**Kick-off: guarded FPV racing quadcopter**

Schools and racing clubs want a first-person-view racing quadcopter that beginners can fly in a sports hall without breaking it weekly. We will sell it from our catalogue as a kit, 3,000 a year, at a middle price. Pupils build and repair it with hand tools and a soldering iron.

It flies in the 3-inch propeller class. All four propellers need a guard all round, so that brushing a wall or gate doesn't stop a race.

Targets:
- Storage trays take 200 x 200 x 85 mm, with the video antenna unscrewed.
- At most 500 g with battery, without the action camera.
- It carries a 135 g action camera on a 1/4-20 screw, shielded from vibration.
- Clubs own the batteries: four cells, 14.8 V, 1550 mAh, 75 x 34 x 33 mm, 161 g, XT60 plug. Plan on an average draw of 172 W and about 8 minutes a pack.
- 100 km/h in the open.
- The pilot's camera sets by hand anywhere from level to 40 degrees up.
- Beginners land hard and snag gates. Allow ten times the flying weight, and keep that load out of the electronics.
- Dry weather, up to 40 °C.
- Control at 2.4 GHz, video at 5.8 GHz to the clubs' goggles, set-up over USB-C, and coloured lights that tell racers apart.

We have our own machine shop, routers, assembly benches and electronics line. Outside suppliers cover plastic and rubber moulding, sheet metal, castings, printing, finishing and catalogue parts.

## Design

**What it has to lift and survive**

I take 400 g as the flying mass and add the 135 g action camera: 535 g, or 5.25 N. Ten times that is 52 N, my landing and snagging load. I let all of it arrive on one side, because beginners don't land level.

Each rotor then hovers at 1.31 N. I estimate that a three-blade 76.2 mm propeller lifts 5 N at 40,000 rpm and takes 46 mN m; both figures need a thrust stand. Scaling with the square of speed, hover needs about 20,500 rpm and 12 mN m. That is 26 W a shaft, or 104 W for four. The 5 V parts take 5.4 W, so the 172 W average leaves about 63 W for losses in motors and autopilot, which the thrust stand must also measure.

**Propellers under the plate**

The usual layout puts motors and propellers on top of the frame. With rotors on a 90 mm square, the blade circles leave a free radius of only 63.6 - 38.1 = 25.5 mm in the middle. The battery's half diagonal is over 40 mm, so laid flat it would be in the blades whichever way it points, unless I raise it on a tower or hang it underneath, where landings would hit it. I hang the motors under the plate instead, shafts down. The propeller hubs sit 10 to 17 mm above the floor, and the battery lies crosswise on top from 38.5 mm. The thrust pushes each bell up against its lower bearing, so the shaft clip only has to hold the rotor at rest and in a hard landing. The price is ground clearance: the propeller studs end 4.3 mm above the floor.

The guard can now be the undercarriage too. Four separate rings on the arm ends would be small, cheap mouldings. But 52 N on the outer edge of such a ring acts 62 mm from the arm's neck, which is 8.5 x 3 mm: 52 x 62 / 12.75 = 253 MPa, where a phenolic laminate breaks at roughly 100 to 150 MPa. So one moulding joins all four rings and is held near the middle of the craft. Bores of 81 mm leave 2.4 mm round the blades, and 4.5 mm of ring outside them brings the craft to 180 mm square.

The ring's top face lies 14 mm above the floor, but the blades reach up to 17.1 mm, so a gate's crossbar could slide over a plain ring into them. A rim 1.3 mm thick therefore stands on each ring and rises to 19 mm. It is left out towards the middle of the craft, where it would cover the bay's air slots or touch the antenna leads, and beside the hood. The four rims weigh 5 g, under 1% of the 535 g, so I leave the sums at 400 g.

**The path from the feet to the frame**

The autopilot hangs between guard and frame, so a landing must go round it. Four 26 mm aluminium standoffs set the spacing. Round each, a guard boss of 7.5 mm and a sleeve of 18.5 mm on the bay wall stack up to the same 26 mm. The feet therefore push guard, sleeve and frame in turn. Pushed up at its front edge, 90 mm out, the guard levers on the front sleeve with at most 52 x (90 + 36) / 64 = 102 N. The sleeve has 18.7 mm² at its thin end, which makes 5.5 MPa. The board is cut away 1.5 mm round every sleeve and hangs on four rubber posts.

The frame is an X routed from 3 mm phenolic laminate. At full thrust the arm's worst section, 12 mm wide beside the rear window, sees 5 x 29 / 18 = 8 MPa. Stiffness sets the thickness: as a beam 10 mm wide and 34 mm long, at 7 GPa, the arm bends about 0.4 mm, and 2 mm plate would bend about 1.4 mm. Woven carbon would be several times stiffer, but it costs more, conducts beside soldered leads and shades the antennas. I accept the softer arm and must look for resonance as the motors run up.

**Motors, current and vibration**

I buy 1506 motors of 3800 rpm/V, rated at 20 mN m and 50 mN m in bursts. The action camera's screw is 31.5 mm ahead of centre, which moves the balance forward by 135 x 31.5 / 535 = 8 mm. The front rotors then hover at 1.54 N and 14 mN m, still within the steady rating. Full thrust takes 46 / 2.5 = 18.4 A each, 74 A in all. That is more than the XT60's 60 A, so full throttle is for bursts. On a fresh pack I expect about 85 A, or 21 A a motor, past its 20 A burst figure. Each arm of the autopilot has a 30 A fuse. That protects neither motor nor plug, so our electronics line sets every autopilot to hold each motor to 20 A, and to ease all four back together, lest the craft flip, to their steady 20 / 2.5 = 8 A when a burst's time is up. Tests of motor and plug have to find that time; until then it is set to nil. Four motors at 8 A take 32 A, within the plug's 60 A, and each still lifts 5 x 20 / 46 = 2.2 N, against the 1.54 N that a front rotor needs to hover.

Rubber goes wherever vibration would reach a sensor or a camera. Each motor sits on a silicone damper moulded 2.4 mm thick. Steel spacers through arm and damper stop the screws when it is squeezed to 2 mm, so a pupil can't overtighten it. The screw heads still touch the arm, so some vibration gets past. The action camera's plate floats in four grooved rubber dampers, and shouldered screws set their squeeze in the same way.

The pilot's camera pivots in two rubber bushes in the hood. A slotted arc with a clamp screw would hold harder, but it needs a tool at the flight line. A 4 g camera at ten g, with its centre within 5 mm of the pivot, turns with only 2 N mm. Friction should hold that.

**Making 3,000 a year**

That volume pays for moulds but not for press tools on the plates, so the three plates are routed. The guard is polycarbonate for impact, cored from below to 1.4 mm walls. The groove this leaves takes the light strip, which shines out through the wall. Bay wall, hood and transmitter bracket are nylon. So are the propellers: nylon fills a 0.5 mm trailing edge and is tough at the root. The two hands need two moulds. The antenna holder is soft TPU, whose eyes grip the receiver antenna's rods. Most moulded walls have 1 degree of draft. Snap hooks get windows in line with their barbs, so they need no slides.

**Air and wires**

The video transmitter turns most of its 1.5 W into heat in a closed bay. Its finned sink hangs through the guard's deck over three slots in the bottom cover. The rotors draw air in there and out through twelve slots in the bay wall. While they are disarmed it sends at low power; how warm it gets then has to be measured at 40 °C. Motor leads run under the arms to the board's tips. The power leads go down through a rear window to two pads. Pulling the plug cuts all battery power.

**Building and mending it**

Press nuts and threaded inserts go in at our bench. The pupil builds a frame unit with autopilot, motors, hood, antenna holder and standoffs, and a guard unit with lights, receiver, transmitter and bay wall. The frame is held 30 mm up while the video lead is clipped on, then lowered. Three plugs are pushed home from below through 12.5 mm finger ports, and the cover closes the bay. A propeller comes off with one nut. A motor needs four screws and three solder joints.

**Check against the brief**

- Size: met, 180 x 180 x 74 mm with the video antenna off, for a tray of 200 x 200 x 85 mm.
- Mass: met on an estimate of 405 g with the rims, against 500 g; weigh the first kit.
- Battery: met, the strap's slots stand 36 mm apart for its 34 mm width, and the craft's lead has the mating XT60 plug.
- Action camera: 135 g is met for thrust and hover torque; the isolation is to be tested. The 1/4-20 screw goes in from below, so the plate must come off to fit it, and only a low head clears the standoff's screw.
- Flight time: missed with any reserve. 22.9 Wh / 172 W is 8.0 minutes to a flat pack, and keeping a tenth back leaves 7.2. The pack and the draw are both given, so I ask the buyer: will 7.2 minutes do, or can clubs fly at 172 x 7.2 / 8 = 155 W?
- 100 km/h: to be tested. At three quarters of the radius the blade advances 72 mm a turn, or 48 m/s at 40,000 rpm, against the 28 m/s needed. That is burst speed: at the steady 8 A, 20 of the 46 mN m, the square law gives about 26,400 rpm and 32 m/s, so the run must be timed with the current limit on. Before that, drag has to be worked out against the thrust left at 28 m/s.
- Camera angle: met, -4 to 46 degrees between stops for the 0 to 40 asked; the grip is to be tested.
- Guard: met against walls and upright posts, which touch the ring 6.9 mm before the blades, and against straight level bars, which touch the rim 5.4 mm before them or lie across it 1.9 mm above them, 1.5 mm when full thrust bends the arms up. Those last gaps are for a bar that rests lightly: one that presses down bends the ring towards the blades, and how hard it may press has to be tested. The rim stands further from the blades than the bore does, so the ring still does little as a duct; what the rims change in thrust and flight time has to be measured. Fingers can still get in from above and below. A card in the kit tells pupils to disarm before anyone reaches for the craft and to take the propellers off for bench tests, but the hazard stays open: I ask the buyer whether schools need a mesh over and under each ring, which isn't in the model and would cost thrust.
- Ten times the weight: sleeves met, 5.5 MPa where moist nylon yields at about 40; the frame, the hood and the guard's webs, rings and rims are to be drop tested, which must also show that the propeller studs stay off the floor.
- 40 °C: to be tested. I estimate the autopilot at 55 °C in a hover and 110 °C after a whole pack at full throttle without the current limit. It must not run under load in still air, and the kit's card says so.
- Radios, USB-C and lights: met by fitted parts; radio range is to be tested. The picture is analogue, and whether the clubs' goggles take that is a question for the buyer. An action camera may have to come off to reach the USB socket.
- Hand tools and soldering iron: met for screws and joints. The 12.5 mm ports pass only a slim finger, so plugging from below is to be tried; for other hands the kit holds a blunt wooden stick.
- Price: not costed; moulds and bought parts need quotes before release.

**What still waits**

The flight time waits for the buyer's answer and for a measurement with the rims. Bursts above 8 A a motor wait for the tests of motor and plug. The mesh and the goggles wait for the buyer too.

design.py (build123d, millimetres) builds the pieces and their assembly, and ends with product, the parts list, where each made piece names the folder of its shop programs. Its other words: bodies: what moves as one, the first standing still; joins: how the copies of a body hold; joints: a tree, each at 0 in the pose drawn; holds_by: the pair that keeps a setting, or hand, or load; stops: copies that meet at the end of a range; cables: drawn only; order: each copy with the way it comes from, and how far; show: about six seconds of the product at work; in_place: wound, tied or threaded where it sits; yearly: how many are made in a year; spec: the ratings, loads, sizes and flows of such a product; drives: what moves each axis; tools: tool points with their payload; balances: it walks, flies, swims or balances. Part 1 of 2:

FILE: design.py
"""Guarded 3-inch FPV racing quadcopter: a routed X plate with four inverted motors over a moulded four-ring guard.

The nose points to -x, the craft's left side to -y, and its feet stand on z = 0.
"""
from functools import cache
from math import cos, radians, sin, sqrt, tan

from build123d import *


# ---------------------------------------------------------------- layout
ROTOR_XY = 45                                   # the rotors stand on a 90 mm square
ROTORS = {"front left": (-ROTOR_XY, -ROTOR_XY), "rear left": (ROTOR_XY, -ROTOR_XY),
          "rear right": (ROTOR_XY, ROTOR_XY), "front right": (-ROTOR_XY, ROTOR_XY)}
ROTOR_REACH = ROTOR_XY * sqrt(2)
DRAFT = 1
SLOPE = tan(radians(DRAFT))
SHUT_OFF = 4                                    # the lean of edges along which a mould's halves shut on each other
SHUT_SLOPE = tan(radians(SHUT_OFF))
M2_CLEAR, M3_CLEAR = 2.2, 3.2
M2_INSERT, M3_INSERT = (3, 3), (4, 4)           # diameter, length

FOOT_H = 5                                      # the guard's underside
GUARD_H = 9
GUARD_TOP = FOOT_H + GUARD_H
PLATE_T = 1.5
COVER_TOP = FOOT_H + PLATE_T                    # the cover lies flush in the guard
STANDOFF_D, STANDOFF_L, STANDOFF_THREAD, STANDOFF_DRILLED, STANDOFF_EDGE = 5, 26, 8, 10.5, 0.3
FRAME_Z = COVER_TOP + STANDOFF_L
FRAME_T, FRAME_CHAMFER = 3, 0.5
FRAME_TOP = FRAME_Z + FRAME_T

FRONT_POST, REAR_POST, SIDE_POST = -28, 36, 34
STANDOFFS = [(FRONT_POST, 0), (0, -SIDE_POST), (REAR_POST, 0), (0, SIDE_POST)]
BOARD_POSTS = [(x, y) for x in (-12, 12) for y in (-27, 27)]
HOOD_SCREWS = [(-37, -8), (-37, 8)]
HOLDER_SCREW = (43, 0)
PAYLOAD_FRONT, PAYLOAD_REAR, PAYLOAD_SIDE = -50, -20, 22
PAYLOAD_POSTS = [(x, y) for x in (PAYLOAD_FRONT, PAYLOAD_REAR) for y in (-PAYLOAD_SIDE, PAYLOAD_SIDE)]

# ---------------------------------------------------------------- plates and pads
FRAME_NOSE, FRAME_TAIL, FRAME_SIDE = -42, 47, 30
ARM_WIDE, ARM_NARROW, ARM_STEP = 7.5, 4.25, 44.5         # half widths, and where the arm narrows
LOBE_TIP, LOBE_HALF = 8.8, 2.9
MOTOR_PCD, SHAFT_CLEAR, SPACER_CLEAR = 12, 5, 3.1
STRAP_SLOT, STRAP_SLOT_PITCH = (19, 5), 36
BATTERY_X = 7
ARROW = [(-3.5, 0, 1.1), (14, -8, 1.1), (11, 0, 2), (14, 8, 1.1)]
FRONT_WINDOW = [(-45, 20.5, 1.1), (-28.5, 17.5, 1.1), (-38.5, 27, 1.1), (-45, 24.5, 1.1)]
REAR_WINDOW = [(31.5, 5, 2), (42.5, 6, 3), (33, 26, 2.5), (25, 19, 2)]       # passes the power lead's XT60 plug
PRESS_NUT_SHANK = 4.2

PAYLOAD_Z = FRAME_TOP + 7
PAYLOAD_LOBE, PAYLOAD_SEAT, PAYLOAD_CHAMFER = 5.3, 7, 0.4
PAYLOAD_BOLT, M1_6_CLEAR = 6.6, 1.8             # for the 1/4-20 camera screw of ISO 1222, or M6
PAYLOAD_ARCS = (20, 16, 53)                     # front, sides, rear
PAYLOAD_HOLES = {PAYLOAD_BOLT: [(-31.5, 0)], M2_CLEAR: [(-35.5, -7), (-35.5, 7), (-27.5, -4), (-27.5, 4)],
                 M1_6_CLEAR: [(x, y) for x in (-40.5, -30.5, -20.5) for y in (-12.5, 12.5)]}
COVER_R, COVER_SIDE, COVER_TAIL = 42.2, 39.5, 41.5
COVER_SCREWS = [(-67, -4), (-67, 4)]
COVER_VENT, COVER_VENT_PITCH = (16, 3), 5       # air inlets under the transmitter's heat sink
PAD_SIZE, PAD_NOTCH_X, PAD_NOTCH_D = (30, 32, 3), 13.5, 5       # lifts the battery off the screw heads

# ---------------------------------------------------------------- guard and bay
RING_R, BORE_R, WAIST_R = 45, 40.5, 35
RING_W = RING_R - BORE_R
GUARD_WALL, GUARD_SKIN, GUARD_EDGE, GUARD_ROOT = 1.4, 1.7, 1.1, 0.45      # cored from below
CEILING = GUARD_TOP - GUARD_SKIN
BORE_LIP, WINDOW_LIP = 1.5, 0.5
RIM_IN, RIM_OUT, RIM_TOP, RIM_OPEN = 42.3, 43.6, 19, 57      # radii and height; half the side of the square that the rims leave open
WINDOW_TIP, WINDOW_R, WINDOW_TURNS = 57.5, 45.3, (-90, 0, 90)
FOOT_TOP, FOOT_SOLE = (51, 62), (53.5, 59)
HOOD_FEET = [(-73.3, -7.5), (-73.3, 7.5)]
COAX_PORT_X, COAX_PORT_D = 26.5, 6.5
STRIP_W, STRIP_T, STRIP_GAP = 5, 1.1, 13        # the light strip lies in the groove
RECEIVER, RECEIVER_X, RECEIVER_RIB, RECEIVER_PLAY = (11, 18, 3.5), 15.5, 0.9, 0.15
RECEIVER_TOP = CEILING - RECEIVER_RIB
HOOK_W, HOOK_T, HOOK_BARB, HOOK_NOSE, HOOK_PLAY = 4, 1, 0.5, 1.1, 0.1
HOOK_BLADE = 1.2                                # the steel under a barb, at its thin end
BAY_R, BAY_WALL, BAY_H, BAY_NOTCH, BAY_ROOT = 42, 1.3, 8.5, 5, 0.6
NOTCH_X, NOTCH_Y = (REAR_POST - 9, REAR_POST - 1.5), (3.9, 9.7)      # the floor of the coaxial leads' notches
BAY_VENT, BAY_VENT_PITCH = (2.5, 5.5), 4.5      # three slots towards each rotor, under the autopilot's arms
SLEEVE_D, SLEEVE_BORE, SLEEVE_DRAFT, SLEEVE_H = 7.6, 5.7, 0.6, FRAME_Z - GUARD_TOP
VTX_SIDE, VTX_SHIELD, VTX_PCB = 20, 2.5, 1
SINK, SINK_BASE, SINK_FINS, SINK_FIN_T, SINK_WINDOW = (13, 13, 8), 1.5, 6, 0.8, 14
VTX_PAD_T, VTX_PAD_SQUEEZE = 2, 0.6             # sponge rubber, which keeps the board against the hooks
TRAY_WALL, TRAY_H, TRAY_EAR_D = 1.2, 4, 5.6
TRAY_SCREWS = [(0, -14.5), (0, 14.5)]
VTX_Z = GUARD_TOP + TRAY_WALL + VTX_PAD_T - VTX_PAD_SQUEEZE

# ---------------------------------------------------------------- camera
PIVOT_X, PIVOT_Z, TILT, TILT_RANGE = -64, 28, 25, (-4, 46)
HOOD_NOSE, HOOD_BROW, HOOD_TOP, HOOD_SILL, HOOD_RAIL = -76.5, -56.5, 39.7, 19.5, 27.5
HOOD_HALF, HOOD_WALL, HOOD_R, HOOD_EDGE, HOOD_ROOT = 10.7, 2, 12, 1.4, 0.6
HOOD_HEEL, HOOD_FOOT_IN, HOOD_BOSS_D = -70.7, 4.8, 7.6
OPENING_HALF, OPENING_BACK, OPENING_LOW, OPENING_LIP = 8, -65, 21.2, 0.4
CAMERA_W, CAMERA_BACK, LENS_D, LENS_REACH = 14, 7, 12, 11.5
BUSH_D, BUSH_FLANGE_D, BUSH_FLANGE, BUSH_L = 4.6, 7, 1.8, 4
BUSH_SQUEEZE, BUSH_NIP = 0.35, 0.2              # in the hood's hole and against the camera; under the screw's head
USB_X, USB_SCREW_Y, USB_LUG_D, USB_LUG_H, USB_BOARD = -47, 7.6, 5.4, 4, (7, 21, 1)
USB_TAB, USB_TAB_HALF, USB_PLUG_X = 8, 4, 5.2       # carries the lead's socket

# ---------------------------------------------------------------- antennas
SMA_X, SMA_Z, SMA_LEAN, SMA_D, SMA_PITCH, SMA_HOLE = 51.5, 25, 40, 6.35, 0.706, 6.5
SMA_PLATE_T, SMA_PLATE_R, SMA_WASHER_T, SMA_NUT_H, SMA_PLUG = 2.5, 6, 0.5, 1.8, (3.2, 11.5)
SMA_PLANE = Plane((SMA_X, 0, SMA_Z), x_dir=(cos(radians(SMA_LEAN)), 0, -sin(radians(SMA_LEAN))),
                  z_dir=(sin(radians(SMA_LEAN)), 0, cos(radians(SMA_LEAN))))
HORN_X, HORN_Z, HORN_R, HORN_IN, HORN_OUT = 51, 41.8, 2.4, 8.4, 12.2
HOLDER_T, HOLDER_RING_D, HOLDER_BORE, COAX_HOLE, COAX_AT = 5, 10, 7.5, 2, (47.6, -5.3)
DIPOLE_SPAN, DIPOLE_D, HORN_EYE = 57, 1.5, 1.3      # the soft eyes grip the rods

# ---------------------------------------------------------------- rotors; the motor's heights run down from its mounting face
DAMPER_T, DAMPER_SQUEEZE = 2, 0.4               # as fitted, and how much thicker it is moulded
DAMPER_COLLAR = (3.2, 1.2)                      # the collar's bore and height
DAMPER_RELIEF = (6, 1.4)                        # diameter and depth; keeps the squeezed rubber off the turning clip and shaft end
SPACER_D, SPACER_BORE, SPACER_L = 3, 2.1, FRAME_T + DAMPER_T       # the screws seat on these, which sets the damper's squeeze
MOTOR_Z = FRAME_Z - DAMPER_T
BELL_R, MAGNET_OUT, MAGNET_IN, STATOR_R, STATOR_BORE = 9.45, 8.6, 7.75, 7.5, 6.2
BASE_T, SHIELD_TOP, SHIELD_LOW, BELL_TOP, BELL_LOW, PROP_SEAT, STUD_END = 0.8, -1.3, -3, -3.2, -11.8, -13.2, -26.2
STACK_TOP, STACK_H, COIL_OVER, TEETH, POLES = -5.2, 6, 0.6, 9, 12
SHAFT_D, BEARING_D, BEARING_W, RACE_D, BEARING_TOPS = 2, 5, 2.5, 3.2, (-1, -9.3)
SHIM_T, CLIP_T, CLIP_GROOVE, SHAFT_END = 0.2, 0.4, 1.5, -17
LEAD_PITCH, LEAD_D, SLEEVE_END = 1.45, 1.4, 13
HUB_D, HUB_H, HUB_BORE, PROP_NUT_H = 13, 7.2, 5.02, 5        # the bore is reamed to a push fit on the 5 mm propeller shaft
HUB_POCKET_R, HUB_POCKET_W, HUB_POCKET_ARC, HUB_FLOOR = 4.5, 1.4, 40, 1.6       # cored between the blades
HUB_Z = MOTOR_Z + PROP_SEAT - HUB_H
PROP_R, BLADE_PHASE, BLADE_AXIS_Z, BLADE_FILLET = 38.1, 18, 3.9, 1
BLADE_CONING = 1.5                              # degrees; a steeper rise would bend the root at full speed
BLADE_CAMBER = 0.04                             # a share of the chord
BLADE_LAND = 0.5                                # the thinnest trailing edge that the mould fills
# radius, width in plan, pitch angle, thickness
BLADE = [(4, 6.2, 29, 2.1), (7.5, 7.5, 28, 1.85), (11, 8.9, 27, 1.6), (14.5, 10.3, 26, 1.4), (18, 11.8, 25, 1.3), (21.5, 13, 24, 1.2), (25, 12, 23, 1.1),
         (28.5, 10.4, 22, 1), (32, 8.7, 20, 0.9), (35, 7.2, 19, 0.8), (37, 5.4, 18, 0.75), (PROP_R, 2.6, 17, 0.7)]
AEROFOIL = [(0.02, 0.39), (0.07, 0.68), (0.16, 0.91), (0.3, 1), (0.5, 0.88), (0.7, 0.61), (0.85, 0.34)]      # along the chord: share of the thickness
THICKEST, AEROFOIL_CENTRE = 0.3, 0.47           # along the chord: its thickest place and its centre of area

# ---------------------------------------------------------------- autopilot, payload mount, battery
POST_D, POST_H, POST_STUD, POST_THREAD = 6.2, 7, 6.5, 3.8
POST_FLATS = (5.5, 1.5)                         # on its metal foot, for the spanner that holds it against the lock nut
BOARD_T, BOARD_NOSE, BOARD_TAIL, BOARD_TAB, BOARD_TAB_HALF = 1.6, -24, 28, 32, 7
BOARD_ARM, BOARD_SWAY = 46.5, 1.5               # the arms' reach; the room left round each sleeve
BOARD_Z = FRAME_Z - POST_H - BOARD_T
PHASE_PAD_R, PHASE_PITCH, PHASE_HOLE = 42.6, 4.6, 1.15
POWER_PADS, POWER_HOLE = [(28.4, -4), (28.4, 4)], 2.5       # plus, minus
SOCKETS = {"camera": (-20.4, -7.5), "usb": (-20.4, 7.5), "lights": (-17.5, 0), "receiver": (0, 23.5), "video": (0, -23.5)}
FINGER_PORTS, FINGER_PORT_D = [SOCKETS[name] for name in ("lights", "receiver", "video")], 12.5     # in the guard's deck under these sockets
MOUNT_D, MOUNT_CAP_D, MOUNT_CAP_H, MOUNT_BORE, MOUNT_SQUEEZE = 9.5, 8.6, 1.5, 5.2, 0.3
PIN_D, PIN_HEAD_D, PIN_HEAD_H, PIN_THREAD_L, PIN_RUN_OUT, PIN_SOCKET = 5, 7.6, 2, 5.3, 1.2, (2, 1.3)
PIN_L = PAYLOAD_Z + PLATE_T + MOUNT_CAP_H - FRAME_TOP
MOUNT_H = PIN_L + MOUNT_SQUEEZE
BATTERY, BATTERY_EDGE, BATTERY_NOSE = (34, 70, 33), 2.5, 6.5
FILM_SEAM_Y, FILM_SEAM_W, FILM_T = -28, 1.5, 0.2      # the crease where the film turns in over the tabs
BATTERY_Z = FRAME_TOP + PAD_SIZE[2]
STRAP_W, STRAP_T, BUCKLE_Z, BUCKLE_SPAN, BUCKLE_WIRE = 12, 1.2, 65, 5, 1.4
BUCKLE_X = BATTERY_X + BATTERY[0] / 2 + STRAP_T + BUCKLE_WIRE / 2
XT60_T, XT60_H, XT60_POLES, XT60_Y, XT60_Z = 8.2, 15.8, 7.2, -12, 55
BALANCE_PLUG_T = 6
XT60_X = BATTERY_X + BATTERY[0] / 2 + BALANCE_PLUG_T + XT60_T / 2

ON_BASE = (Align.CENTER, Align.CENTER, Align.MIN)
HANGING = (Align.CENTER, Align.CENTER, Align.MAX)


# ================================================================ sketch helpers
def level(z):
    return Plane.XY.offset(z)


def rounded(corners):
    """A polygon of (u, v) or (u, v, corner radius)."""
    points, turns = [Vector(*c[:2]) for c in corners], []
    for k, (point, corner) in enumerate(zip(points, corners)):
        back, on = (points[k - 1] - point).normalized(), (points[(k + 1) % len(points)] - point).normalized()
        radius, half = sum(corner[2:]), radians(back.get_angle(on) / 2)
        leg = radius / tan(half)
        turns.append((point + back * leg, point + (back + on).normalized() * (radius / sin(half) - radius), point + on * leg) if radius else (point,))
    edges = [Edge.make_three_point_arc(*turn) for turn in turns if len(turn) == 3]
    edges += [Edge.make_line(a[-1], b[0]) for a, b in zip(turns, turns[1:] + turns[:1]) if (a[-1] - b[0]).length > 1e-6]
    with BuildSketch() as shape:
        face = Face(Wire(edges))
        add(face if face.normal_at().Z > 0 else -face)
    return shape.sketch


def other_side(corners):
    return [(u, -v, *radius) for u, v, *radius in reversed(corners)]


def on_arm(end, along, across, *radius):
    """A point of the right front (end -1) or right rear (end 1) arm; across is positive towards the craft's side."""
    return (end * (along - across) / sqrt(2), (along + across) / sqrt(2), *radius)


def turned(profile):
    """A solid of revolution about z from (radius, z) corners."""
    with BuildPart() as body:
        revolve(Plane.XZ * rounded(profile), Axis.Z)
    return body.part


def drafted(sketch, z, height, draft=DRAFT):
    """The sketch raised from z, narrowing upwards."""
    with BuildPart() as body:
        extrude(level(z) * sketch, height, taper=draft)
    return body.part


def cone(d, z, height, draft=DRAFT):
    """A boss or hole of diameter d at z, narrowing upwards (widening, if draft is negative)."""
    return turned([(0, z), (d / 2, z), (d / 2 - height * tan(radians(draft)), z + height), (0, z + height)])


def across(profile, half_width):
    """A side profile of (x, z) corners, extruded to both sides."""
    with BuildPart() as body:
        extrude(Plane.XZ * rounded(profile), half_width, both=True)
    return body.part


def lengthwise(profile, x0, x1):
    """An end profile of (y, z) corners, extruded from x0 to x1."""
    with BuildPart() as body:
        extrude(Plane.YZ.offset(x0) * rounded(profile), x1 - x0)
    return body.part


def between_rings(radius, x0, x1, y0, y1):
    """What is left of a rectangle outside four circles about the rotors."""
    with BuildSketch() as shape:
        with Locations(((x0 + x1) / 2, (y0 + y1) / 2)):
            Rectangle(x1 - x0, y1 - y0)
        with Locations(*ROTORS.values()):
            Circle(radius, mode=Mode.SUBTRACT)
    return shape.sketch


def hook_taper(profile, root):
    """A side profile of (x, z) corners, as wide as a hook: it narrows from z = root towards the first corner."""
    way = 1 if profile[0][1] > root else -1
    xs, zs = zip(*profile)
    side = [(HOOK_W / 2 - way * (z - root) * SHUT_SLOPE, z) for z in (min(zs) - 1, max(zs) + 1)]
    with BuildPart() as body:
        add(across(profile, HOOK_W))
        add(lengthwise(side + [(-y, z) for y, z in side[::-1]], min(xs) - 1, max(xs) + 1), mode=Mode.INTERSECT)
    return body.part


def snap_hook(x, root, catch):
    """A hook beside a face at x: its arm runs from z = root, its barb bears at z = catch."""
    way = 1 if catch > root else -1
    face, tip, lean = x + HOOK_PLAY, catch + way * HOOK_NOSE, abs(catch - root) * SLOPE
    return hook_taper([(face + HOOK_T, tip), (face + 0.05, tip), (face - HOOK_BARB, catch + way * 0.2), (face - HOOK_BARB, catch), (face, catch),
                       (face + lean, root), (face + HOOK_T + 2 * lean, root)], root)


def hook_window(x, root, catch, through):
    """The way of the steel that forms a hook's barb and inner face, from the catch out through the wall to z = through."""
    face, depth = x + HOOK_PLAY, abs(catch - through)
    return hook_taper([(face, catch), (face + depth * SLOPE, through), (face - HOOK_BLADE - depth * SHUT_SLOPE, through), (face - HOOK_BLADE, catch)], root)


# ================================================================ routed plates
def frame_outline():
    def arm(end):
        """From the craft's side round the motor pad to the arm's inner edge."""
        pad = [(-LOBE_TIP + 0.4, LOBE_HALF, 1.6), (-LOBE_HALF, LOBE_HALF, 3.6), (-LOBE_HALF, LOBE_TIP, 1.6),
               (LOBE_HALF, LOBE_TIP, 1.6), (LOBE_HALF, LOBE_HALF, 4)]
        pad += [(v, u, r) for u, v, r in reversed(pad[:-1])]
        side = [(4, SIDE_POST + 4, 3.9), (4, FRAME_SIDE, 1.2), (8, FRAME_SIDE, 4), (12, FRAME_SIDE + 1.2, 4), (16, FRAME_SIDE, 4),
                (FRAME_SIDE - ARM_WIDE * sqrt(2), FRAME_SIDE, 1.5)]
        return [*[(end * x, y, r) for x, y, r in side], on_arm(end, ARM_STEP, ARM_WIDE, 0.8), on_arm(end, 46.2, ARM_NARROW, 1.2),
                on_arm(end, 54, ARM_NARROW, 10), *[(end * (ROTOR_XY + u), ROTOR_XY + v, r) for u, v, r in pad], on_arm(end, 54, -ARM_NARROW, 6)]

    nose = [on_arm(-1, 48.8, -ARM_NARROW, 1.6), (-55, 25.6, 4.8), (-55, 18, 4.8), (FRAME_NOSE, 15.3, 1.5)]
    tail = [on_arm(1, 45.5, -ARM_NARROW, 1.2), (37.5, 26.5, 3), (FRAME_TAIL, 6.2, 2)]
    right = (arm(-1) + nose)[::-1] + arm(1) + tail
    return rounded(right + other_side(right))


def motor_screws():
    half = MOTOR_PCD / 2
    return [(x + u, y + v) for x, y in ROTORS.values() for u, v in ((half, 0), (0, half), (-half, 0), (0, -half))]


def frame_holes():
    """Diameter: places."""
    return {SPACER_CLEAR: motor_screws(), M3_CLEAR: STANDOFFS + BOARD_POSTS + HOOD_SCREWS + [HOLDER_SCREW],
            PRESS_NUT_SHANK: PAYLOAD_POSTS, SHAFT_CLEAR: list(ROTORS.values())}


def strap_and_lead_ways():
    """The openings that the strap and the power leads pass; their edges are chamfered on both faces."""
    with BuildSketch() as ways:
        add([rounded(REAR_WINDOW), rounded(other_side(REAR_WINDOW))])
        with Locations((BATTERY_X, 0)), GridLocations(STRAP_SLOT_PITCH, 0, 2, 1):
            SlotOverall(*STRAP_SLOT, rotation=90)
    return ways.sketch


def frame_windows():
    with BuildSketch() as windows:
        add([rounded(ARROW), rounded(FRONT_WINDOW), rounded(other_side(FRONT_WINDOW))])
    return windows.sketch


def make_main_frame():
    with BuildPart() as frame:
        extrude(frame_outline(), FRAME_T)
        extrude(strap_and_lead_ways(), FRAME_T, mode=Mode.SUBTRACT)
        chamfer(frame.edges().group_by(Axis.Z)[-1], FRAME_CHAMFER)
        chamfer([edge for way in frame.faces().sort_by(Axis.Z)[0].inner_wires() for edge in way.edges()], FRAME_CHAMFER)
        extrude(frame_windows(), FRAME_T, mode=Mode.SUBTRACT)
        for d, places in frame_holes().items():
            with Locations(*places):
                Hole(d / 2)
    return frame.part


def payload_outline():
    front, side, rear = PAYLOAD_ARCS
    middle, half = (PAYLOAD_FRONT + PAYLOAD_REAR) / 2, (PAYLOAD_REAR - PAYLOAD_FRONT) / 2
    rise = lambda radius, span: sqrt((radius + PAYLOAD_LOBE) ** 2 - span ** 2)
    lobes = [Vector(PAYLOAD_FRONT, PAYLOAD_SIDE), Vector(PAYLOAD_FRONT, -PAYLOAD_SIDE), Vector(PAYLOAD_REAR, -PAYLOAD_SIDE), Vector(PAYLOAD_REAR, PAYLOAD_SIDE)]
    hollows = [Vector(PAYLOAD_FRONT - rise(front, PAYLOAD_SIDE), 0), Vector(middle, -PAYLOAD_SIDE - rise(side, half)),
               Vector(PAYLOAD_REAR + rise(rear, PAYLOAD_SIDE), 0), Vector(middle, PAYLOAD_SIDE + rise(side, half))]
    touch = lambda lobe, hollow: lobe + (hollow - lobe).normalized() * PAYLOAD_LOBE
    with BuildSketch() as plate:
        with BuildLine():
            for k, radius in enumerate((front, side, rear, side)):
                lobe, following = lobes[k], lobes[(k + 1) % 4]
                ThreePointArc(touch(lobe, hollows[k - 1]), touch(lobe, 2 * lobe - Vector(middle, 0)), touch(lobe, hollows[k]))
                RadiusArc(touch(lobe, hollows[k]), touch(following, hollows[k]), radius)
        make_face()
    return plate.sketch


def payload_holes():
    return {**PAYLOAD_HOLES, PAYLOAD_SEAT: PAYLOAD_POSTS}


def make_payload_plate():
    with BuildPart() as plate:
        extrude(payload_outline(), PLATE_T)
        chamfer(plate.edges().group_by(Axis.Z)[-1], PAYLOAD_CHAMFER)
        for d, places in payload_holes().items():
            with Locations(*places):
                Hole(d / 2)
    return plate.part


def cover_outline():
    """A hollow-sided diamond whose long arm runs forward between the guard's front feet."""
    half = ROTOR_XY - COVER_R
    neck = [(-ROTOR_XY, half), (-60, half, 4), (-65, 7, 2), (-70, 7, 2)]
    with BuildSketch() as cover:
        add(between_rings(COVER_R, -ROTOR_XY, COVER_TAIL, -COVER_SIDE, COVER_SIDE))
        fillet([v for v in cover.vertices() if v.X > 1 - ROTOR_XY], 2)
        add(rounded(neck + other_side(neck)))
    return cover.sketch


def cover_holes():
    return {M2_CLEAR: COVER_SCREWS, M3_CLEAR: STANDOFFS}


def cover_vents():
    with BuildSketch() as vents:
        with GridLocations(COVER_VENT_PITCH, 0, 3, 1):
            SlotOverall(*COVER_VENT, rotation=90)
    return vents.sketch


def make_bottom_cover():
    with BuildPart() as cover:
        extrude(cover_outline(), PLATE_T)
        extrude(cover_vents(), PLATE_T, mode=Mode.SUBTRACT)
        for d, places in cover_holes().items():
            with Locations(*places):
                Hole(d / 2)
    return cover.part


# ================================================================ guard
WAIST_CENTRE = ROTOR_XY + sqrt((RING_R + WAIST_R) ** 2 - ROTOR_XY ** 2)


def guard_outline(inset=0.0):
    """Four rings blended by four waists."""
    ring, waist = Vector(ROTOR_XY, ROTOR_XY), Vector(WAIST_CENTRE, 0)
    touch = ring + (waist - ring).normalized() * (RING_R - inset)
    crown = ring + ring.normalized() * (RING_R - inset)
    with BuildSketch() as shape:
        with BuildLine():
            for turn in range(0, 360, 90):
                at = lambda x, y: Vector(x, y).rotate(Axis.Z, turn)
                ThreePointArc(at(touch.X, -touch.Y), at(WAIST_CENTRE - WAIST_R - inset, 0), at(touch.X, touch.Y))
                ThreePointArc(at(touch.X, touch.Y), at(crown.X, crown.Y), at(touch.Y, touch.X))
        make_face()
    return shape.sketch


def guard_window(grown=0.0):
    """The triangular opening at the tail."""
    with BuildSketch() as shape:
        add(between_rings(WINDOW_R - grown, WINDOW_TIP - 1.5 - grown, RING_R + BORE_R, -20, 20))
        with Locations((WAIST_CENTRE, 0)):
            Circle(WAIST_R + RING_W - grown, mode=Mode.SUBTRACT)
        fillet(shape.vertices(), 0.9 + grown)
    return shape.sketch


@cache
def guard_openings(grown=0.0):
    """Bores and windows, opening upwards; grown by a wall, they bound the hollow underneath."""
    with BuildPart() as openings:
        with Locations(*ROTORS.values()):
            add(cone(2 * (BORE_R + grown), FOOT_H, GUARD_H, -DRAFT))
        for turn in WINDOW_TURNS:
            with BuildPart(mode=Mode.PRIVATE) as window:
                loft([level(FOOT_H) * guard_window(grown), level(GUARD_TOP) * guard_window(grown + GUARD_H * SLOPE)], ruled=True)
            add(window.part, rotation=(0, 0, turn))
    return openings.part


@cache
def guard_hollow():
    """The groove for the light strip and the pockets under the webs."""
    depth = CEILING - COVER_TOP
    lean = depth * SLOPE
    with BuildPart() as hollow:
        add(drafted(guard_outline(GUARD_WALL), FOOT_H, CEILING - FOOT_H))
        add(guard_openings(GUARD_WALL), mode=Mode.SUBTRACT)
        fillet(hollow.faces().sort_by(Axis.Z)[-1].edges(), GUARD_ROOT)
        with Locations(*STANDOFFS):
            add(cone(STANDOFF_D + 2.5, COVER_TOP, depth, -DRAFT), mode=Mode.SUBTRACT)
        for (x, y), turn in zip(STANDOFFS[1:], (-90, 0, 90)):       # bridges from wall to wall where the webs are narrow
            with Locations(Location((x, y, 0), turn)):
                add(across([(-1.5, COVER_TOP), (4, COVER_TOP), (4 + lean, CEILING), (-1.5 - lean, CEILING)], 8), mode=Mode.SUBTRACT)
        with Locations(*COVER_SCREWS):
            add(cone(M2_INSERT[0] + 2.4, COVER_TOP, depth, -DRAFT), mode=Mode.SUBTRACT)
    return hollow.part


def guard_foot():
    """Two blades that carry the bore walls of one web down to the floor."""
    lean = FOOT_H * SLOPE
    with BuildPart() as foot:
        with Locations((ROTOR_XY, -ROTOR_XY), (ROTOR_XY, ROTOR_XY)):
            add(turned([(BORE_R + lean, 0), (BORE_R + GUARD_WALL - lean, 0), (BORE_R + GUARD_WALL, FOOT_H), (BORE_R, FOOT_H)]))
        add(across([(FOOT_SOLE[0], 0, 1), (FOOT_SOLE[1], 0, 1), (FOOT_TOP[1], FOOT_H), (FOOT_TOP[0], FOOT_H)], 12), mode=Mode.INTERSECT)
    return foot.part


def guard_rims():
    """Thin walls that raise the rings past the blades, left out round the bay, the antenna leads and the camera hood."""
    root = GUARD_TOP - 0.5
    lean = (RIM_TOP - root) * SLOPE
    with BuildPart() as rims:
        with Locations(*ROTORS.values()):
            add(turned([(RIM_IN, root), (RIM_OUT, root), (RIM_OUT - lean, RIM_TOP, 0.4), (RIM_IN + lean, RIM_TOP, 0.4)]))
        Box(2 * RIM_OPEN, 2 * RIM_OPEN, 3 * RIM_TOP, mode=Mode.SUBTRACT)
        with Locations((HOOD_NOSE, 0)):
            Box(60, 2 * HOOD_HALF + 3, 3 * RIM_TOP, mode=Mode.SUBTRACT)
    return rims.part


def sink_window():
    """The transmitter's heat sink hangs through this opening in its pad, its bracket and the guard's deck."""
    with BuildSketch() as window:
        RectangleRounded(SINK_WINDOW, SINK_WINDOW, 0.8)
    return window.sketch


RECEIVER_CATCH = RECEIVER_TOP - RECEIVER[2] - RECEIVER_PLAY
RECEIVER_HOOKS = [Location((RECEIVER_X, 0, 0), turn) for turn in (0, 180)]


def make_guard():
    with BuildPart() as guard:
        add(drafted(guard_outline(), FOOT_H, GUARD_H))
        fillet(guard.edges().group_by(Axis.Z)[-1], GUARD_EDGE)
        add(guard_openings(), mode=Mode.SUBTRACT)
        rims = guard.faces().sort_by(Axis.Z)[-1].inner_wires().sort_by(SortBy.LENGTH)
        fillet(rims[:len(WINDOW_TURNS)].edges(), WINDOW_LIP)
        fillet(rims[len(WINDOW_TURNS):].edges(), BORE_LIP)
        add(guard_hollow(), mode=Mode.SUBTRACT)
        with PolarLocations(0, 4):
            add(guard_foot())
        add(guard_rims())
        # the receiver's holder under the bay's deck
        with Locations(*RECEIVER_HOOKS):
            add(snap_hook(RECEIVER[0] / 2, CEILING, RECEIVER_CATCH))
            add(hook_window(RECEIVER[0] / 2, CEILING, RECEIVER_CATCH, GUARD_TOP), mode=Mode.SUBTRACT)
        with Locations((RECEIVER_X, 0, CEILING)):
            with GridLocations(0, RECEIVER[1] + 4 * HOOK_PLAY + GUARD_WALL, 1, 2):
                Box(RECEIVER[0] - 5, GUARD_WALL, RECEIVER_RIB + 1.5, align=HANGING)
            with GridLocations(0, RECEIVER[1] / 2, 1, 2):
                Box(RECEIVER[0] - 5, GUARD_WALL, RECEIVER_RIB, align=HANGING)
        with BuildSketch(level(CEILING)):
            add(sink_window())
            with Locations(*FINGER_PORTS):
                Circle(FINGER_PORT_D / 2)
            with Locations((COAX_PORT_X, 0)):
                Circle(COAX_PORT_D / 2)
            with Locations(*HOOD_FEET, *TRAY_SCREWS):
                Circle(M2_CLEAR / 2)
        extrude(amount=GUARD_SKIN, mode=Mode.SUBTRACT)
        with Locations(*STANDOFFS):
            add(cone(STANDOFF_D + 0.3, COVER_TOP, GUARD_TOP - COVER_TOP, -DRAFT), mode=Mode.SUBTRACT)
        with Locations(*[(x, y, COVER_TOP) for x, y in COVER_SCREWS]):
            Cylinder(M2_INSERT[0] / 2, M2_INSERT[1] + 2, align=ON_BASE, mode=Mode.SUBTRACT)
    return guard.part


def bay_plan(inset=0.0):
    reach = SLEEVE_D / 2 - BAY_WALL + 0.1 + inset
    return between_rings(BAY_R + inset, FRONT_POST + reach, REAR_POST - reach, reach - SIDE_POST, SIDE_POST - reach)


def bay_solid(inset, height):
    with BuildPart() as body:
        loft([level(0) * bay_plan(inset), level(height) * bay_plan(inset + height * SLOPE)], ruled=True)
    return body.part


def bay_vents():
    """The rotors draw the bay's air out through these slots."""
    width, depth = BAY_VENT
    lean = 3 * depth * SLOPE
    slot = lengthwise([(-width / 2 - lean, BAY_H), (-width / 2, BAY_H - depth, 0.8), (width / 2, BAY_H - depth, 0.8), (width / 2 + lean, BAY_H)],
                      ROTOR_REACH - BAY_R - BAY_WALL - 1, ROTOR_REACH - BAY_R + 1.5)
    with BuildPart() as vents:
        with PolarLocations(0, 4, start_angle=45), GridLocations(0, BAY_VENT_PITCH, 1, 3):
            add(slot)
    return vents.part


def bay_notches():
    """Ways for the two coaxial leads, either side of the rear sleeve."""
    (front, rear), (inner, outer) = NOTCH_X, NOTCH_Y
    floor, lean = BAY_H - BAY_NOTCH, BAY_NOTCH * SHUT_SLOPE
    with BuildPart() as notches:
        add(lengthwise([(inner - lean, BAY_H), (inner, floor), (outer, floor), (outer, BAY_H)], front - 1, rear))
        add(across([(front - 1, BAY_H), (front, floor), (rear, floor), (rear, BAY_H)], outer), mode=Mode.INTERSECT)
        mirror(about=Plane.XZ)
    return notches.part


def make_bay_wall():
    """The wall round the electronics, with a sleeve on each standoff; the sleeves reach the frame, and carry the feet's load up to it."""
    with BuildPart() as bay:
        add(bay_solid(0, BAY_H))
        with Locations(*STANDOFFS):
            add(cone(SLEEVE_D, 0, SLEEVE_H, SLEEVE_DRAFT))
        fillet([e for e in bay.edges() if e.bounding_box().size.Z > BAY_H - 0.1 and e.geom_type != GeomType.LINE], BAY_ROOT)
        with BuildPart(mode=Mode.SUBTRACT) as room:
            add(bay_solid(BAY_WALL, BAY_H))
            fillet([e for e in room.edges() if e.bounding_box().size.Z > 1], BAY_ROOT)
        with Locations(*STANDOFFS):
            add(cone(SLEEVE_BORE, 0, SLEEVE_H, SLEEVE_DRAFT), mode=Mode.SUBTRACT)
        add(bay_vents(), mode=Mode.SUBTRACT)
        add(bay_notches(), mode=Mode.SUBTRACT)
    return bay.part


VTX_CATCH = VTX_Z - GUARD_TOP + VTX_SHIELD + VTX_PCB


def make_transmitter_bracket():
    """A tray with two screw ears and two snap hooks."""
    inner = VTX_SIDE + 4 * HOOK_PLAY
    with BuildPart() as tray:
        with BuildSketch():
            RectangleRounded(inner + 2 * TRAY_WALL + 0.2, inner + 2 * TRAY_WALL + 0.2, 2)
            SlotCenterToCenter(2 * TRAY_SCREWS[1][1], TRAY_EAR_D, rotation=90)
        extrude(amount=TRAY_H, taper=DRAFT)
        with Locations((0, 0, TRAY_WALL)):
            Box(inner, inner, TRAY_H, align=ON_BASE, mode=Mode.SUBTRACT)
            Box(2 * inner, HOOK_W + 2.4, TRAY_H, align=ON_BASE, mode=Mode.SUBTRACT)
        with PolarLocations(0, 2):
            add(snap_hook(VTX_SIDE / 2, TRAY_WALL, VTX_CATCH))
            add(hook_window(VTX_SIDE / 2, TRAY_WALL, VTX_CATCH, 0), mode=Mode.SUBTRACT)
        extrude(sink_window(), TRAY_WALL, mode=Mode.SUBTRACT)
        with Locations(*TRAY_SCREWS):
            Hole(M2_INSERT[0] / 2)
    return tray.part


# ================================================================ camera hood
def hood_heel(z):
    """(x, z) on the leaning back of the hood's two pillars."""
    return HOOD_HEEL + (z - GUARD_TOP) * SHUT_SLOPE, z


def hood_brow(z):
    """(x, z) on the leaning back of the hood's roof."""
    return HOOD_BROW + (HOOD_TOP - z) * SHUT_SLOPE, z


HOOD_UNDERSIDE = [hood_heel(GUARD_TOP), hood_heel(HOOD_SILL), (-54, HOOD_SILL), (-50.3, HOOD_RAIL)]


def hood_half(z):
    return HOOD_HALF - (z - GUARD_TOP) * SLOPE


def hood_shell(inset, back):
    """The hood's outer form, or with an inset the room in it: flat sides, and a front that rolls into the top."""
    top = HOOD_TOP - inset
    with BuildPart() as shell:
        add(across([(HOOD_NOSE + inset, GUARD_TOP), (back, GUARD_TOP), (back, top),
                    (HOOD_NOSE + inset + (top - GUARD_TOP) * SLOPE, top, HOOD_R - inset)], HOOD_HALF + 1))
        side = [(hood_half(GUARD_TOP) - inset, GUARD_TOP), (hood_half(HOOD_TOP + 1) - inset, HOOD_TOP + 1)]
        add(lengthwise(side + [(-y, z) for y, z in side[::-1]], HOOD_NOSE - 1, back + 1), mode=Mode.INTERSECT)
    return shell.part


def hood_opening():
    """The lens window, open from the front round to the top."""
    with BuildPart() as opening:
        add(lengthwise([(-OPENING_HALF + 0.2, OPENING_LOW, 6), (OPENING_HALF - 0.2, OPENING_LOW, 6),
                        (OPENING_HALF + 0.2, HOOD_TOP + 1), (-OPENING_HALF - 0.2, HOOD_TOP + 1)], HOOD_NOSE - 1, OPENING_BACK))
        plan = [(HOOD_NOSE - 2, OPENING_HALF + 0.5), (OPENING_BACK, OPENING_HALF + 0.5, 5)]
        extrude(rounded(plan + other_side(plan)), HOOD_TOP + 1, mode=Mode.INTERSECT)
    return opening.part


def hood_feet():
    """Two pillars in the front corners, which stand on the guard and take its screws."""
    lean = (HOOD_TOP - GUARD_TOP) * SLOPE
    with BuildPart() as feet:
        add(hood_shell(HOOD_WALL / 2, HOOD_BROW))
        add(across([(HOOD_NOSE, GUARD_TOP), hood_heel(GUARD_TOP), hood_heel(HOOD_TOP), (HOOD_NOSE, HOOD_TOP)], HOOD_HALF), mode=Mode.INTERSECT)
        add(lengthwise([(-HOOD_FOOT_IN, GUARD_TOP), (HOOD_FOOT_IN, GUARD_TOP), (HOOD_FOOT_IN - lean, HOOD_TOP), (lean - HOOD_FOOT_IN, HOOD_TOP)], HOOD_NOSE, HOOD_BROW),
            mode=Mode.SUBTRACT)
    return feet.part


def shoulders(shell, back):
    """The edges between the hood's sides and its front and top."""
    return [e for e in shell.edges() if abs(e.center().Y) > 5 and e.center().X < back - 1 and e.center().Z > GUARD_TOP + 1]


def make_camera_hood():
    back = HOOD_SCREWS[0][0]
    with BuildPart() as hood:
        add(hood_shell(0, back))
        fillet(shoulders(hood.part, back), HOOD_EDGE)
        skin = hood.part.shell()
        add(hood_opening(), mode=Mode.SUBTRACT)
        fillet([e for e in hood.edges(Select.NEW) if skin.distance_to(e @ 0.5) < 0.01], OPENING_LIP)
        add(across([(HOOD_NOSE - 1, GUARD_TOP), *HOOD_UNDERSIDE, (back, HOOD_RAIL), (back, FRAME_Z), (FRAME_NOSE - 0.2, FRAME_Z), (FRAME_NOSE - 0.3, FRAME_Z + 1.5),
                    (-51.5, FRAME_Z + 1.5, 2), (HOOD_BROW, HOOD_TOP), (HOOD_BROW, HOOD_TOP + 1), (HOOD_NOSE - 1, HOOD_TOP + 1)], HOOD_HALF + 1), mode=Mode.INTERSECT)
        with BuildPart(mode=Mode.SUBTRACT) as room:
            add(hood_shell(HOOD_WALL, back + 1))
            fillet(shoulders(room.part, back), HOOD_ROOT)
            add(hood_feet(), mode=Mode.SUBTRACT)
        inner = hood_half(HOOD_RAIL) - HOOD_WALL        # behind the brow the hood opens upwards
        flare = [(inner, HOOD_RAIL), (inner + (HOOD_TOP - HOOD_RAIL) * SLOPE, HOOD_TOP)]
        with BuildPart(mode=Mode.SUBTRACT):
            add(lengthwise(flare + [(-y, z) for y, z in flare[::-1]], HOOD_BROW - 1, back + 2))
            add(across([hood_brow(HOOD_TOP), hood_brow(HOOD_RAIL), (back + 1, HOOD_RAIL), (back + 1, HOOD_TOP)], HOOD_HALF), mode=Mode.INTERSECT)
        with Locations(*HOOD_SCREWS):
            add(cone(HOOD_BOSS_D, HOOD_RAIL, FRAME_Z - HOOD_RAIL))
            Hole(M3_INSERT[0] / 2)
        with Locations((USB_X, -USB_SCREW_Y), (USB_X, USB_SCREW_Y)):
            add(cone(USB_LUG_D, HOOD_RAIL, USB_LUG_H))
            add(cone(M2_INSERT[0], HOOD_RAIL, HOOD_TOP, 0), mode=Mode.SUBTRACT)
        with Locations(*HOOD_FEET):
            add(cone(M2_INSERT[0], GUARD_TOP, M2_INSERT[1] + 3.5, 0), mode=Mode.SUBTRACT)
        with Locations((PIVOT_X, 0, PIVOT_Z)):
            Cylinder(BUSH_D / 2, 3 * HOOD_HALF, rotation=(90, 0, 0), mode=Mode.SUBTRACT)
    return hood.part


# ================================================================ antenna holder
HOLDER_LOW = FRAME_Z - HOLDER_T


def on_sma(u, w):
    """(x, z) of a point u down the slope of the SMA plate and w out along the socket's axis."""
    point = SMA_PLANE.from_local_coords((u, 0, w))
    return point.X, point.Z


def holder_gap():
    """The room between the horns, open along the SMA socket's axis."""
    side = [(SMA_PLATE_R + 2, 5.2), (-2.5, 5.2), (-8.5, HORN_IN), (-20, HORN_IN)]
    with BuildPart() as gap:
        extrude(SMA_PLANE * rounded(side + other_side(side)), 30)
        split(bisect_by=Plane.YZ.offset(FRAME_TAIL + 0.2))
    return gap.part


def holder_sma_hole():
    return SMA_PLANE * cone(SMA_HOLE, -SMA_PLATE_T, SMA_PLATE_T, 0)


def holder_coax_hole():
    """The small hole that the receiver's lead slips into from the socket's, through a slit."""
    with BuildPart() as hole:
        with BuildSketch(level(SMA_Z - 4)):
            with Locations(COAX_AT):
                Circle(COAX_HOLE / 2)
            SlotCenterPoint(((COAX_AT[0] + SMA_X - 1.5) / 2, (COAX_AT[1] - 1.5) / 2), COAX_AT, 1)
        extrude(amount=FRAME_Z - SMA_Z + 6)
    return hole.part


def make_antenna_holder():
    front = REAR_POST - HOLDER_RING_D / 2
    with BuildPart() as holder:
        add(across([(front - 1, HOLDER_LOW), on_sma(-6.85, -SMA_PLATE_T)[:1] + (HOLDER_LOW,), on_sma(0, -SMA_PLATE_T), on_sma(0, 0), (HORN_X + HORN_R, 36, 8),
                    (HORN_X + HORN_R, HORN_Z + HORN_R, HORN_R - 0.1), (HORN_X - HORN_R, HORN_Z + HORN_R, HORN_R - 0.1),
                    (FRAME_TAIL + 0.2, FRAME_Z), (front - 1, FRAME_Z)], HORN_OUT))
        vee = [(SMA_PLATE_R - 1.2, 21), (HORN_OUT + 0.5, 37), (HORN_OUT + 0.5, 50)]
        add(lengthwise(vee + [(-y, z) for y, z in vee[::-1]], front - 2, 60), mode=Mode.INTERSECT)
        plan = [(front, 4.7, 4.6), (42, 6), (FRAME_TAIL + 1, HORN_OUT + 1), (60, HORN_OUT + 1)]
        extrude(rounded(plan + other_side(plan)), 50, mode=Mode.INTERSECT)
        with BuildSketch(SMA_PLANE):
            Circle(SMA_PLATE_R)
        extrude(amount=-SMA_PLATE_T)
        add(holder_gap(), mode=Mode.SUBTRACT)
        add([holder_sma_hole(), holder_coax_hole()], mode=Mode.SUBTRACT)
        with Locations(STANDOFFS[2]):
            add(cone(HOLDER_BORE, HOLDER_LOW, HOLDER_T, 0), mode=Mode.SUBTRACT)       # round the rear sleeve
        with Locations(HOLDER_SCREW):
            add(cone(M3_INSERT[0], HOLDER_LOW - 1, HOLDER_T + 1, 0), mode=Mode.SUBTRACT)
        with BuildSketch(Plane.XZ):         # the dipole's rods are threaded through closed eyes
            with Locations((HORN_X, HORN_Z)):
                Circle(HORN_EYE / 2)
        extrude(amount=HORN_OUT + 1, both=True, mode=Mode.SUBTRACT)
    return holder.part


# ================================================================ propellers
def camber_line(hand, along, radius, width, pitch, _thickness):
    """A point of a section's middle line, from the nose (0) to the trailing edge (1).

    The sections' centres lie on one straight line from the axis, coned so that the blade's pull offsets the bending of its thrust.
    """
    ahead = (AEROFOIL_CENTRE - along) * width
    arch = BLADE_CAMBER * width * (4 * along * (1 - along) - 0.75) / cos(radians(pitch)) ** 2
    return Vector(radius, hand * ahead, BLADE_AXIS_Z + radius * tan(radians(BLADE_CONING)) + ahead * tan(radians(pitch)) + arch)


def blade_section(hand, station):
    """A cambered aerofoil with a round nose and a thin trailing edge."""
    *_, pitch, thickness = station
    heights = [(along, (share * thickness + (1 - share) * BLADE_LAND * (along > THICKEST)) / cos(radians(pitch))) for along, share in AEROFOIL + [(1, 0)]]
    back, face = ([camber_line(hand, along, *station) + Vector(0, 0, side * height / 2) for along, height in heights] for side in (1, -1))
    steps = [sqrt(along) for along, _ in heights]
    skin = Edge.make_spline([*back[::-1], camber_line(hand, 0, *station), *face], parameters=[*(-t for t in steps[::-1]), 0, *steps])
    return Face(Wire([skin, Edge.make_line(face[-1], back[-1])]))


def propeller(hand, bore=HUB_BORE):
    """Three blades of 76.2 mm; hand 1 turns anticlockwise as seen from above, -1 clockwise."""
    with BuildPart() as blade:
        loft([blade_section(hand, station) for station in BLADE])
    with BuildPart() as prop:
        add(cone(HUB_D, 0, HUB_H))
        with PolarLocations(0, 3):
            add(blade.part)
        hub_wall = prop.faces().filter_by(GeomType.CONE)
        fillet([edge for wall in hub_wall for edge in wall.edges() if edge.geom_type == GeomType.BSPLINE], BLADE_FILLET)
        with BuildSketch(level(HUB_H)):
            with PolarLocations(0, 3, start_angle=60):
                SlotArc(Edge.make_circle(HUB_POCKET_R, start_angle=-HUB_POCKET_ARC / 2, end_angle=HUB_POCKET_ARC / 2), HUB_POCKET_W)
        extrude(amount=HUB_FLOOR - HUB_H, taper=DRAFT, mode=Mode.SUBTRACT)
        if bore:
            Hole(bore / 2)
    return prop.part


def make_propeller_ccw():
    return propeller(1)


def make_propeller_cw():
    return propeller(-1)


# ================================================================ rubber pieces
def motor_foot(tip, half):
    """The four-lobed outline of a motor's base."""
    with BuildSketch() as foot:
        SlotOverall(2 * tip, 2 * half)
        SlotOverall(2 * tip, 2 * half, rotation=90)
        fillet([v for v in foot.vertices() if abs(abs(v.X) - abs(v.Y)) < 0.01], 3)
    return foot.sketch


def make_motor_damper():
    with BuildPart() as damper:
        extrude(level(DAMPER_T) * motor_foot(8.5, 2.6), -DAMPER_T - DAMPER_SQUEEZE)
        Cylinder(SHAFT_CLEAR / 2, DAMPER_T + DAMPER_COLLAR[1], align=ON_BASE)       # centres it in the arm
        Hole(DAMPER_COLLAR[0] / 2)
        with Locations((0, 0, -DAMPER_SQUEEZE)):
            Cylinder(DAMPER_RELIEF[0] / 2, DAMPER_RELIEF[1], align=ON_BASE, mode=Mode.SUBTRACT)
        with PolarLocations(MOTOR_PCD / 2, 4):
            Hole(SPACER_D / 2)
    return damper.part


def make_payload_damper():
    groove = PAYLOAD_Z - FRAME_TOP
    with BuildPart() as damper:
        add(turned([(MOUNT_BORE / 2, 0), (MOUNT_D / 2 - 0.3, 0, 1), (MOUNT_D / 2, groove, 0.5), (PAYLOAD_SEAT / 2, groove), (PAYLOAD_SEAT / 2, groove + PLATE_T),
                    (MOUNT_CAP_D / 2, groove + PLATE_T, 0.5), (MOUNT_CAP_D / 2, MOUNT_H, 0.5), (MOUNT_BORE / 2, MOUNT_H)]))
    return damper.part

def make_camera_bush():
    with BuildPart() as bush:
        Cylinder(BUSH_FLANGE_D / 2, BUSH_FLANGE, align=ON_BASE)
        Cylinder((BUSH_D + BUSH_SQUEEZE) / 2, BUSH_L, align=ON_BASE)
        ends = bush.edges().filter_by(GeomType.CIRCLE).group_by(Axis.Z)
        chamfer(ends[0] + ends[-1], BUSH_SQUEEZE + 0.05)
        Hole(2.1 / 2)
    return bush.part


def battery_pad_outline():
    with BuildSketch() as pad:
        with Locations((BATTERY_X, 0)):
            RectangleRounded(*PAD_SIZE[:2], 2)
        with Locations((PAD_NOTCH_X, 0)), GridLocations(0, PAD_SIZE[1], 1, 2):
            Circle(PAD_NOTCH_D / 2, mode=Mode.SUBTRACT)
        add(rounded(ARROW), mode=Mode.SUBTRACT)
    return pad.sketch


def make_battery_pad():
    with BuildPart() as pad:
        extrude(battery_pad_outline(), PAD_SIZE[2])
    return pad.part


def transmitter_pad_outline():
    with BuildSketch() as pad:
        RectangleRounded(VTX_SIDE, VTX_SIDE, 1.5)
        add(sink_window(), mode=Mode.SUBTRACT)
    return pad.sketch


def make_transmitter_pad():
    with BuildPart() as pad:
        extrude(transmitter_pad_outline(), VTX_PAD_T)
    return pad.part


# ================================================================ turned and headed pieces
def make_standoff():
    """Tapped M3 at both ends."""
    with BuildPart() as standoff:
        Cylinder(STANDOFF_D / 2, STANDOFF_L, align=ON_BASE)
        chamfer(standoff.edges().filter_by(GeomType.CIRCLE), STANDOFF_EDGE)
        point = 1.25 / tan(radians(59))
        bore = turned([(0, 0), (1.5, 0), (1.5, STANDOFF_THREAD), (1.25, STANDOFF_THREAD), (1.25, STANDOFF_DRILLED), (0, STANDOFF_DRILLED + point)])
        with Locations(Location(), Location((0, 0, STANDOFF_L), (180, 0, 0))):
            add(bore, mode=Mode.SUBTRACT)
    return standoff.part


def payload_screw_profile(thread_d=3):
    """A wide head, a shoulder that seats on the frame and so sets the damper's squeeze, and an M3 end."""
    end = -PIN_L - PIN_THREAD_L
    return [(0, end), (thread_d / 2 - 0.3, end), (thread_d / 2, end + 0.3), (thread_d / 2, -PIN_L - 0.6), (PRESS_NUT_SHANK / 2 - 0.2, -PIN_L), (PIN_D / 2, -PIN_L), (PIN_D / 2, 0),
            (PIN_HEAD_D / 2, 0), (PIN_HEAD_D / 2, 0.6), (2.4, PIN_HEAD_H), (0, PIN_HEAD_H)]


def hex_socket(flats, top, depth):
    with BuildPart() as socket:
        with BuildSketch(level(top)):
            RegularPolygon(flats / 2, 6, major_radius=False)
        extrude(amount=-depth)
    return socket.part


def make_payload_screw():
    with BuildPart() as screw:
        add(turned(payload_screw_profile()))
        add(hex_socket(PIN_SOCKET[0], PIN_HEAD_H, PIN_SOCKET[1]), mode=Mode.SUBTRACT)
    return screw.part


# ================================================================ circuit boards
def autopilot_outline():
    def arm(end, edge):
        inner = abs(edge) * sqrt(2) - ARM_WIDE
        return [(end * (FRAME_SIDE - ARM_WIDE * sqrt(2)), FRAME_SIDE, 3), on_arm(end, BOARD_ARM, ARM_WIDE, 1.5),
                on_arm(end, BOARD_ARM, -ARM_WIDE, 1.5), on_arm(end, inner, -ARM_WIDE, 4)]

    right = arm(-1, BOARD_NOSE)[::-1] + arm(1, BOARD_TAIL) + [(BOARD_TAIL, BOARD_TAB_HALF, 1.5), (BOARD_TAB, BOARD_TAB_HALF, 1.5)]
    with BuildSketch() as board:
        add(rounded(right + other_side(right)))
        with Locations(*STANDOFFS):
            Circle(SLEEVE_D / 2 + BOARD_SWAY, mode=Mode.SUBTRACT)
    return board.sketch


def along_arm(rotor, along, sideways):
    """(x, y) on the arm of that rotor; sideways is positive to the left, looking outwards."""
    out = Vector(*rotor).normalized()
    return out.X * along - out.Y * sideways, out.Y * along + out.X * sideways


def make_autopilot_board():
    with BuildPart() as board:
        extrude(autopilot_outline(), BOARD_T)
        with Locations(*BOARD_POSTS):
            Hole(M3_CLEAR / 2)
        with Locations(*POWER_PADS):
            Hole(POWER_HOLE / 2)
        with Locations(*[along_arm(rotor, PHASE_PAD_R, k * PHASE_PITCH) for rotor in ROTORS.values() for k in (-1, 0, 1)]):
            Hole(PHASE_HOLE / 2)
    return board.part


def usb_outline():
    x, y = USB_BOARD[0] / 2, USB_BOARD[1] / 2
    right = [(-x, y, 1.5), (x, y, 1.5), (x, USB_TAB_HALF, 1), (USB_TAB, USB_TAB_HALF, 1)]
    return rounded(right + other_side(right))


def make_usb_board():
    """Carries an upright USB Type-C receptacle and its ESD suppressor."""
    with BuildPart() as board:
        extrude(usb_outline(), USB_BOARD[2])
        with GridLocations(0, 2 * USB_SCREW_Y, 1, 2):
            Hole(M2_CLEAR / 2)
    return board.part


# ================================================================ the bought motor, part by part
def ring(outer_d, inner_d, low, high):
    return turned([(inner_d / 2, low), (outer_d / 2, low), (outer_d / 2, high), (inner_d / 2, high)])


def make_motor_base():
    """Four M2 on a 12 mm circle; the leads leave between two lobes."""
    with BuildPart() as base:
        extrude(motor_foot(8.3, 2.4), -BASE_T)
        add(turned([(0, -BASE_T), (4, -BASE_T), (4, SHIELD_TOP), (BELL_R - 1.5, SHIELD_TOP), (BELL_R, SHIELD_TOP - 0.4), (BELL_R, SHIELD_LOW), (3.5, SHIELD_LOW),
                    (3.5, STACK_TOP), (STATOR_BORE / 2, STACK_TOP), (STATOR_BORE / 2, BELL_LOW), (0, BELL_LOW)]))
        with Locations((0, 0, -BASE_T)), PolarLocations(MOTOR_PCD / 2, 4):
            Cylinder(1.7, -SHIELD_TOP - BASE_T, align=HANGING)
        with PolarLocations(MOTOR_PCD / 2, 4):
            Hole(1)
        upper, lower = BEARING_TOPS
        add(turned([(0, 0), (BEARING_D / 2, 0), (BEARING_D / 2, upper - BEARING_W), (2.1, upper - BEARING_W), (2.1, lower), (BEARING_D / 2, lower),
                    (BEARING_D / 2, BELL_LOW), (0, BELL_LOW)]), mode=Mode.SUBTRACT)
    return base.part


def make_motor_sleeve():
    with BuildPart() as sleeve:
        with BuildSketch(Plane.YZ.offset(5.6)):
            with Locations((0, -1.1)):
                RectangleRounded(5, 2, 0.8)
        extrude(amount=SLEEVE_END - 5.6)
        add(make_motor_base(), rotation=(0, 0, 45), mode=Mode.SUBTRACT)
    return sleeve.part


@cache
def make_motor_stator():
    with BuildPart() as stator:
        with BuildSketch(level(STACK_TOP)):
            Circle(STATOR_R)
            Circle(STATOR_R - 0.6, mode=Mode.SUBTRACT)
            with PolarLocations(STATOR_R, TEETH, start_angle=180 / TEETH):
                Rectangle(3, 1.1, mode=Mode.SUBTRACT)
            with PolarLocations(5.3, TEETH):
                Rectangle(3.6, 1.6)
            Circle(4)
            Circle(STATOR_BORE / 2, mode=Mode.SUBTRACT)
        extrude(amount=-STACK_H)
    return stator.part


def make_motor_winding():
    with BuildPart() as coil:
        extrude(level(STACK_TOP + COIL_OVER) * rounded([(4.2, -1.35), (6.5, -2.1), (6.5, 2.1), (4.2, 1.35)]), -STACK_H - 2 * COIL_OVER)
        fillet(coil.edges().filter_by(Plane.XY).filter_by(lambda e: abs(e.center().Y) > 1), COIL_OVER)
    with BuildPart() as winding:
        with PolarLocations(0, TEETH):
            add(coil.part)
        add(ring(9, 7.4, STACK_TOP, STACK_TOP + COIL_OVER - 0.1))       # the turns that cross from tooth to tooth
        add(make_motor_stator(), mode=Mode.SUBTRACT)
    return winding.part


def make_bearing_outer():
    return ring(BEARING_D, RACE_D + 0.06, -BEARING_W, 0)


def make_bearing_inner():
    return ring(RACE_D, SHAFT_D, -BEARING_W, 0)


def make_motor_flux_ring():
    return ring(2 * BELL_R, 2 * MAGNET_OUT, BELL_LOW, BELL_TOP)


def make_motor_magnet():
    with BuildPart() as magnet:
        with BuildSketch(Plane.XZ):
            with Locations((MAGNET_IN, STACK_TOP)):
                Rectangle(MAGNET_OUT - MAGNET_IN, STACK_H, align=(Align.MIN, Align.MAX))
        revolve(axis=Axis.Z, revolution_arc=360 / POLES - 4)
    return magnet.part
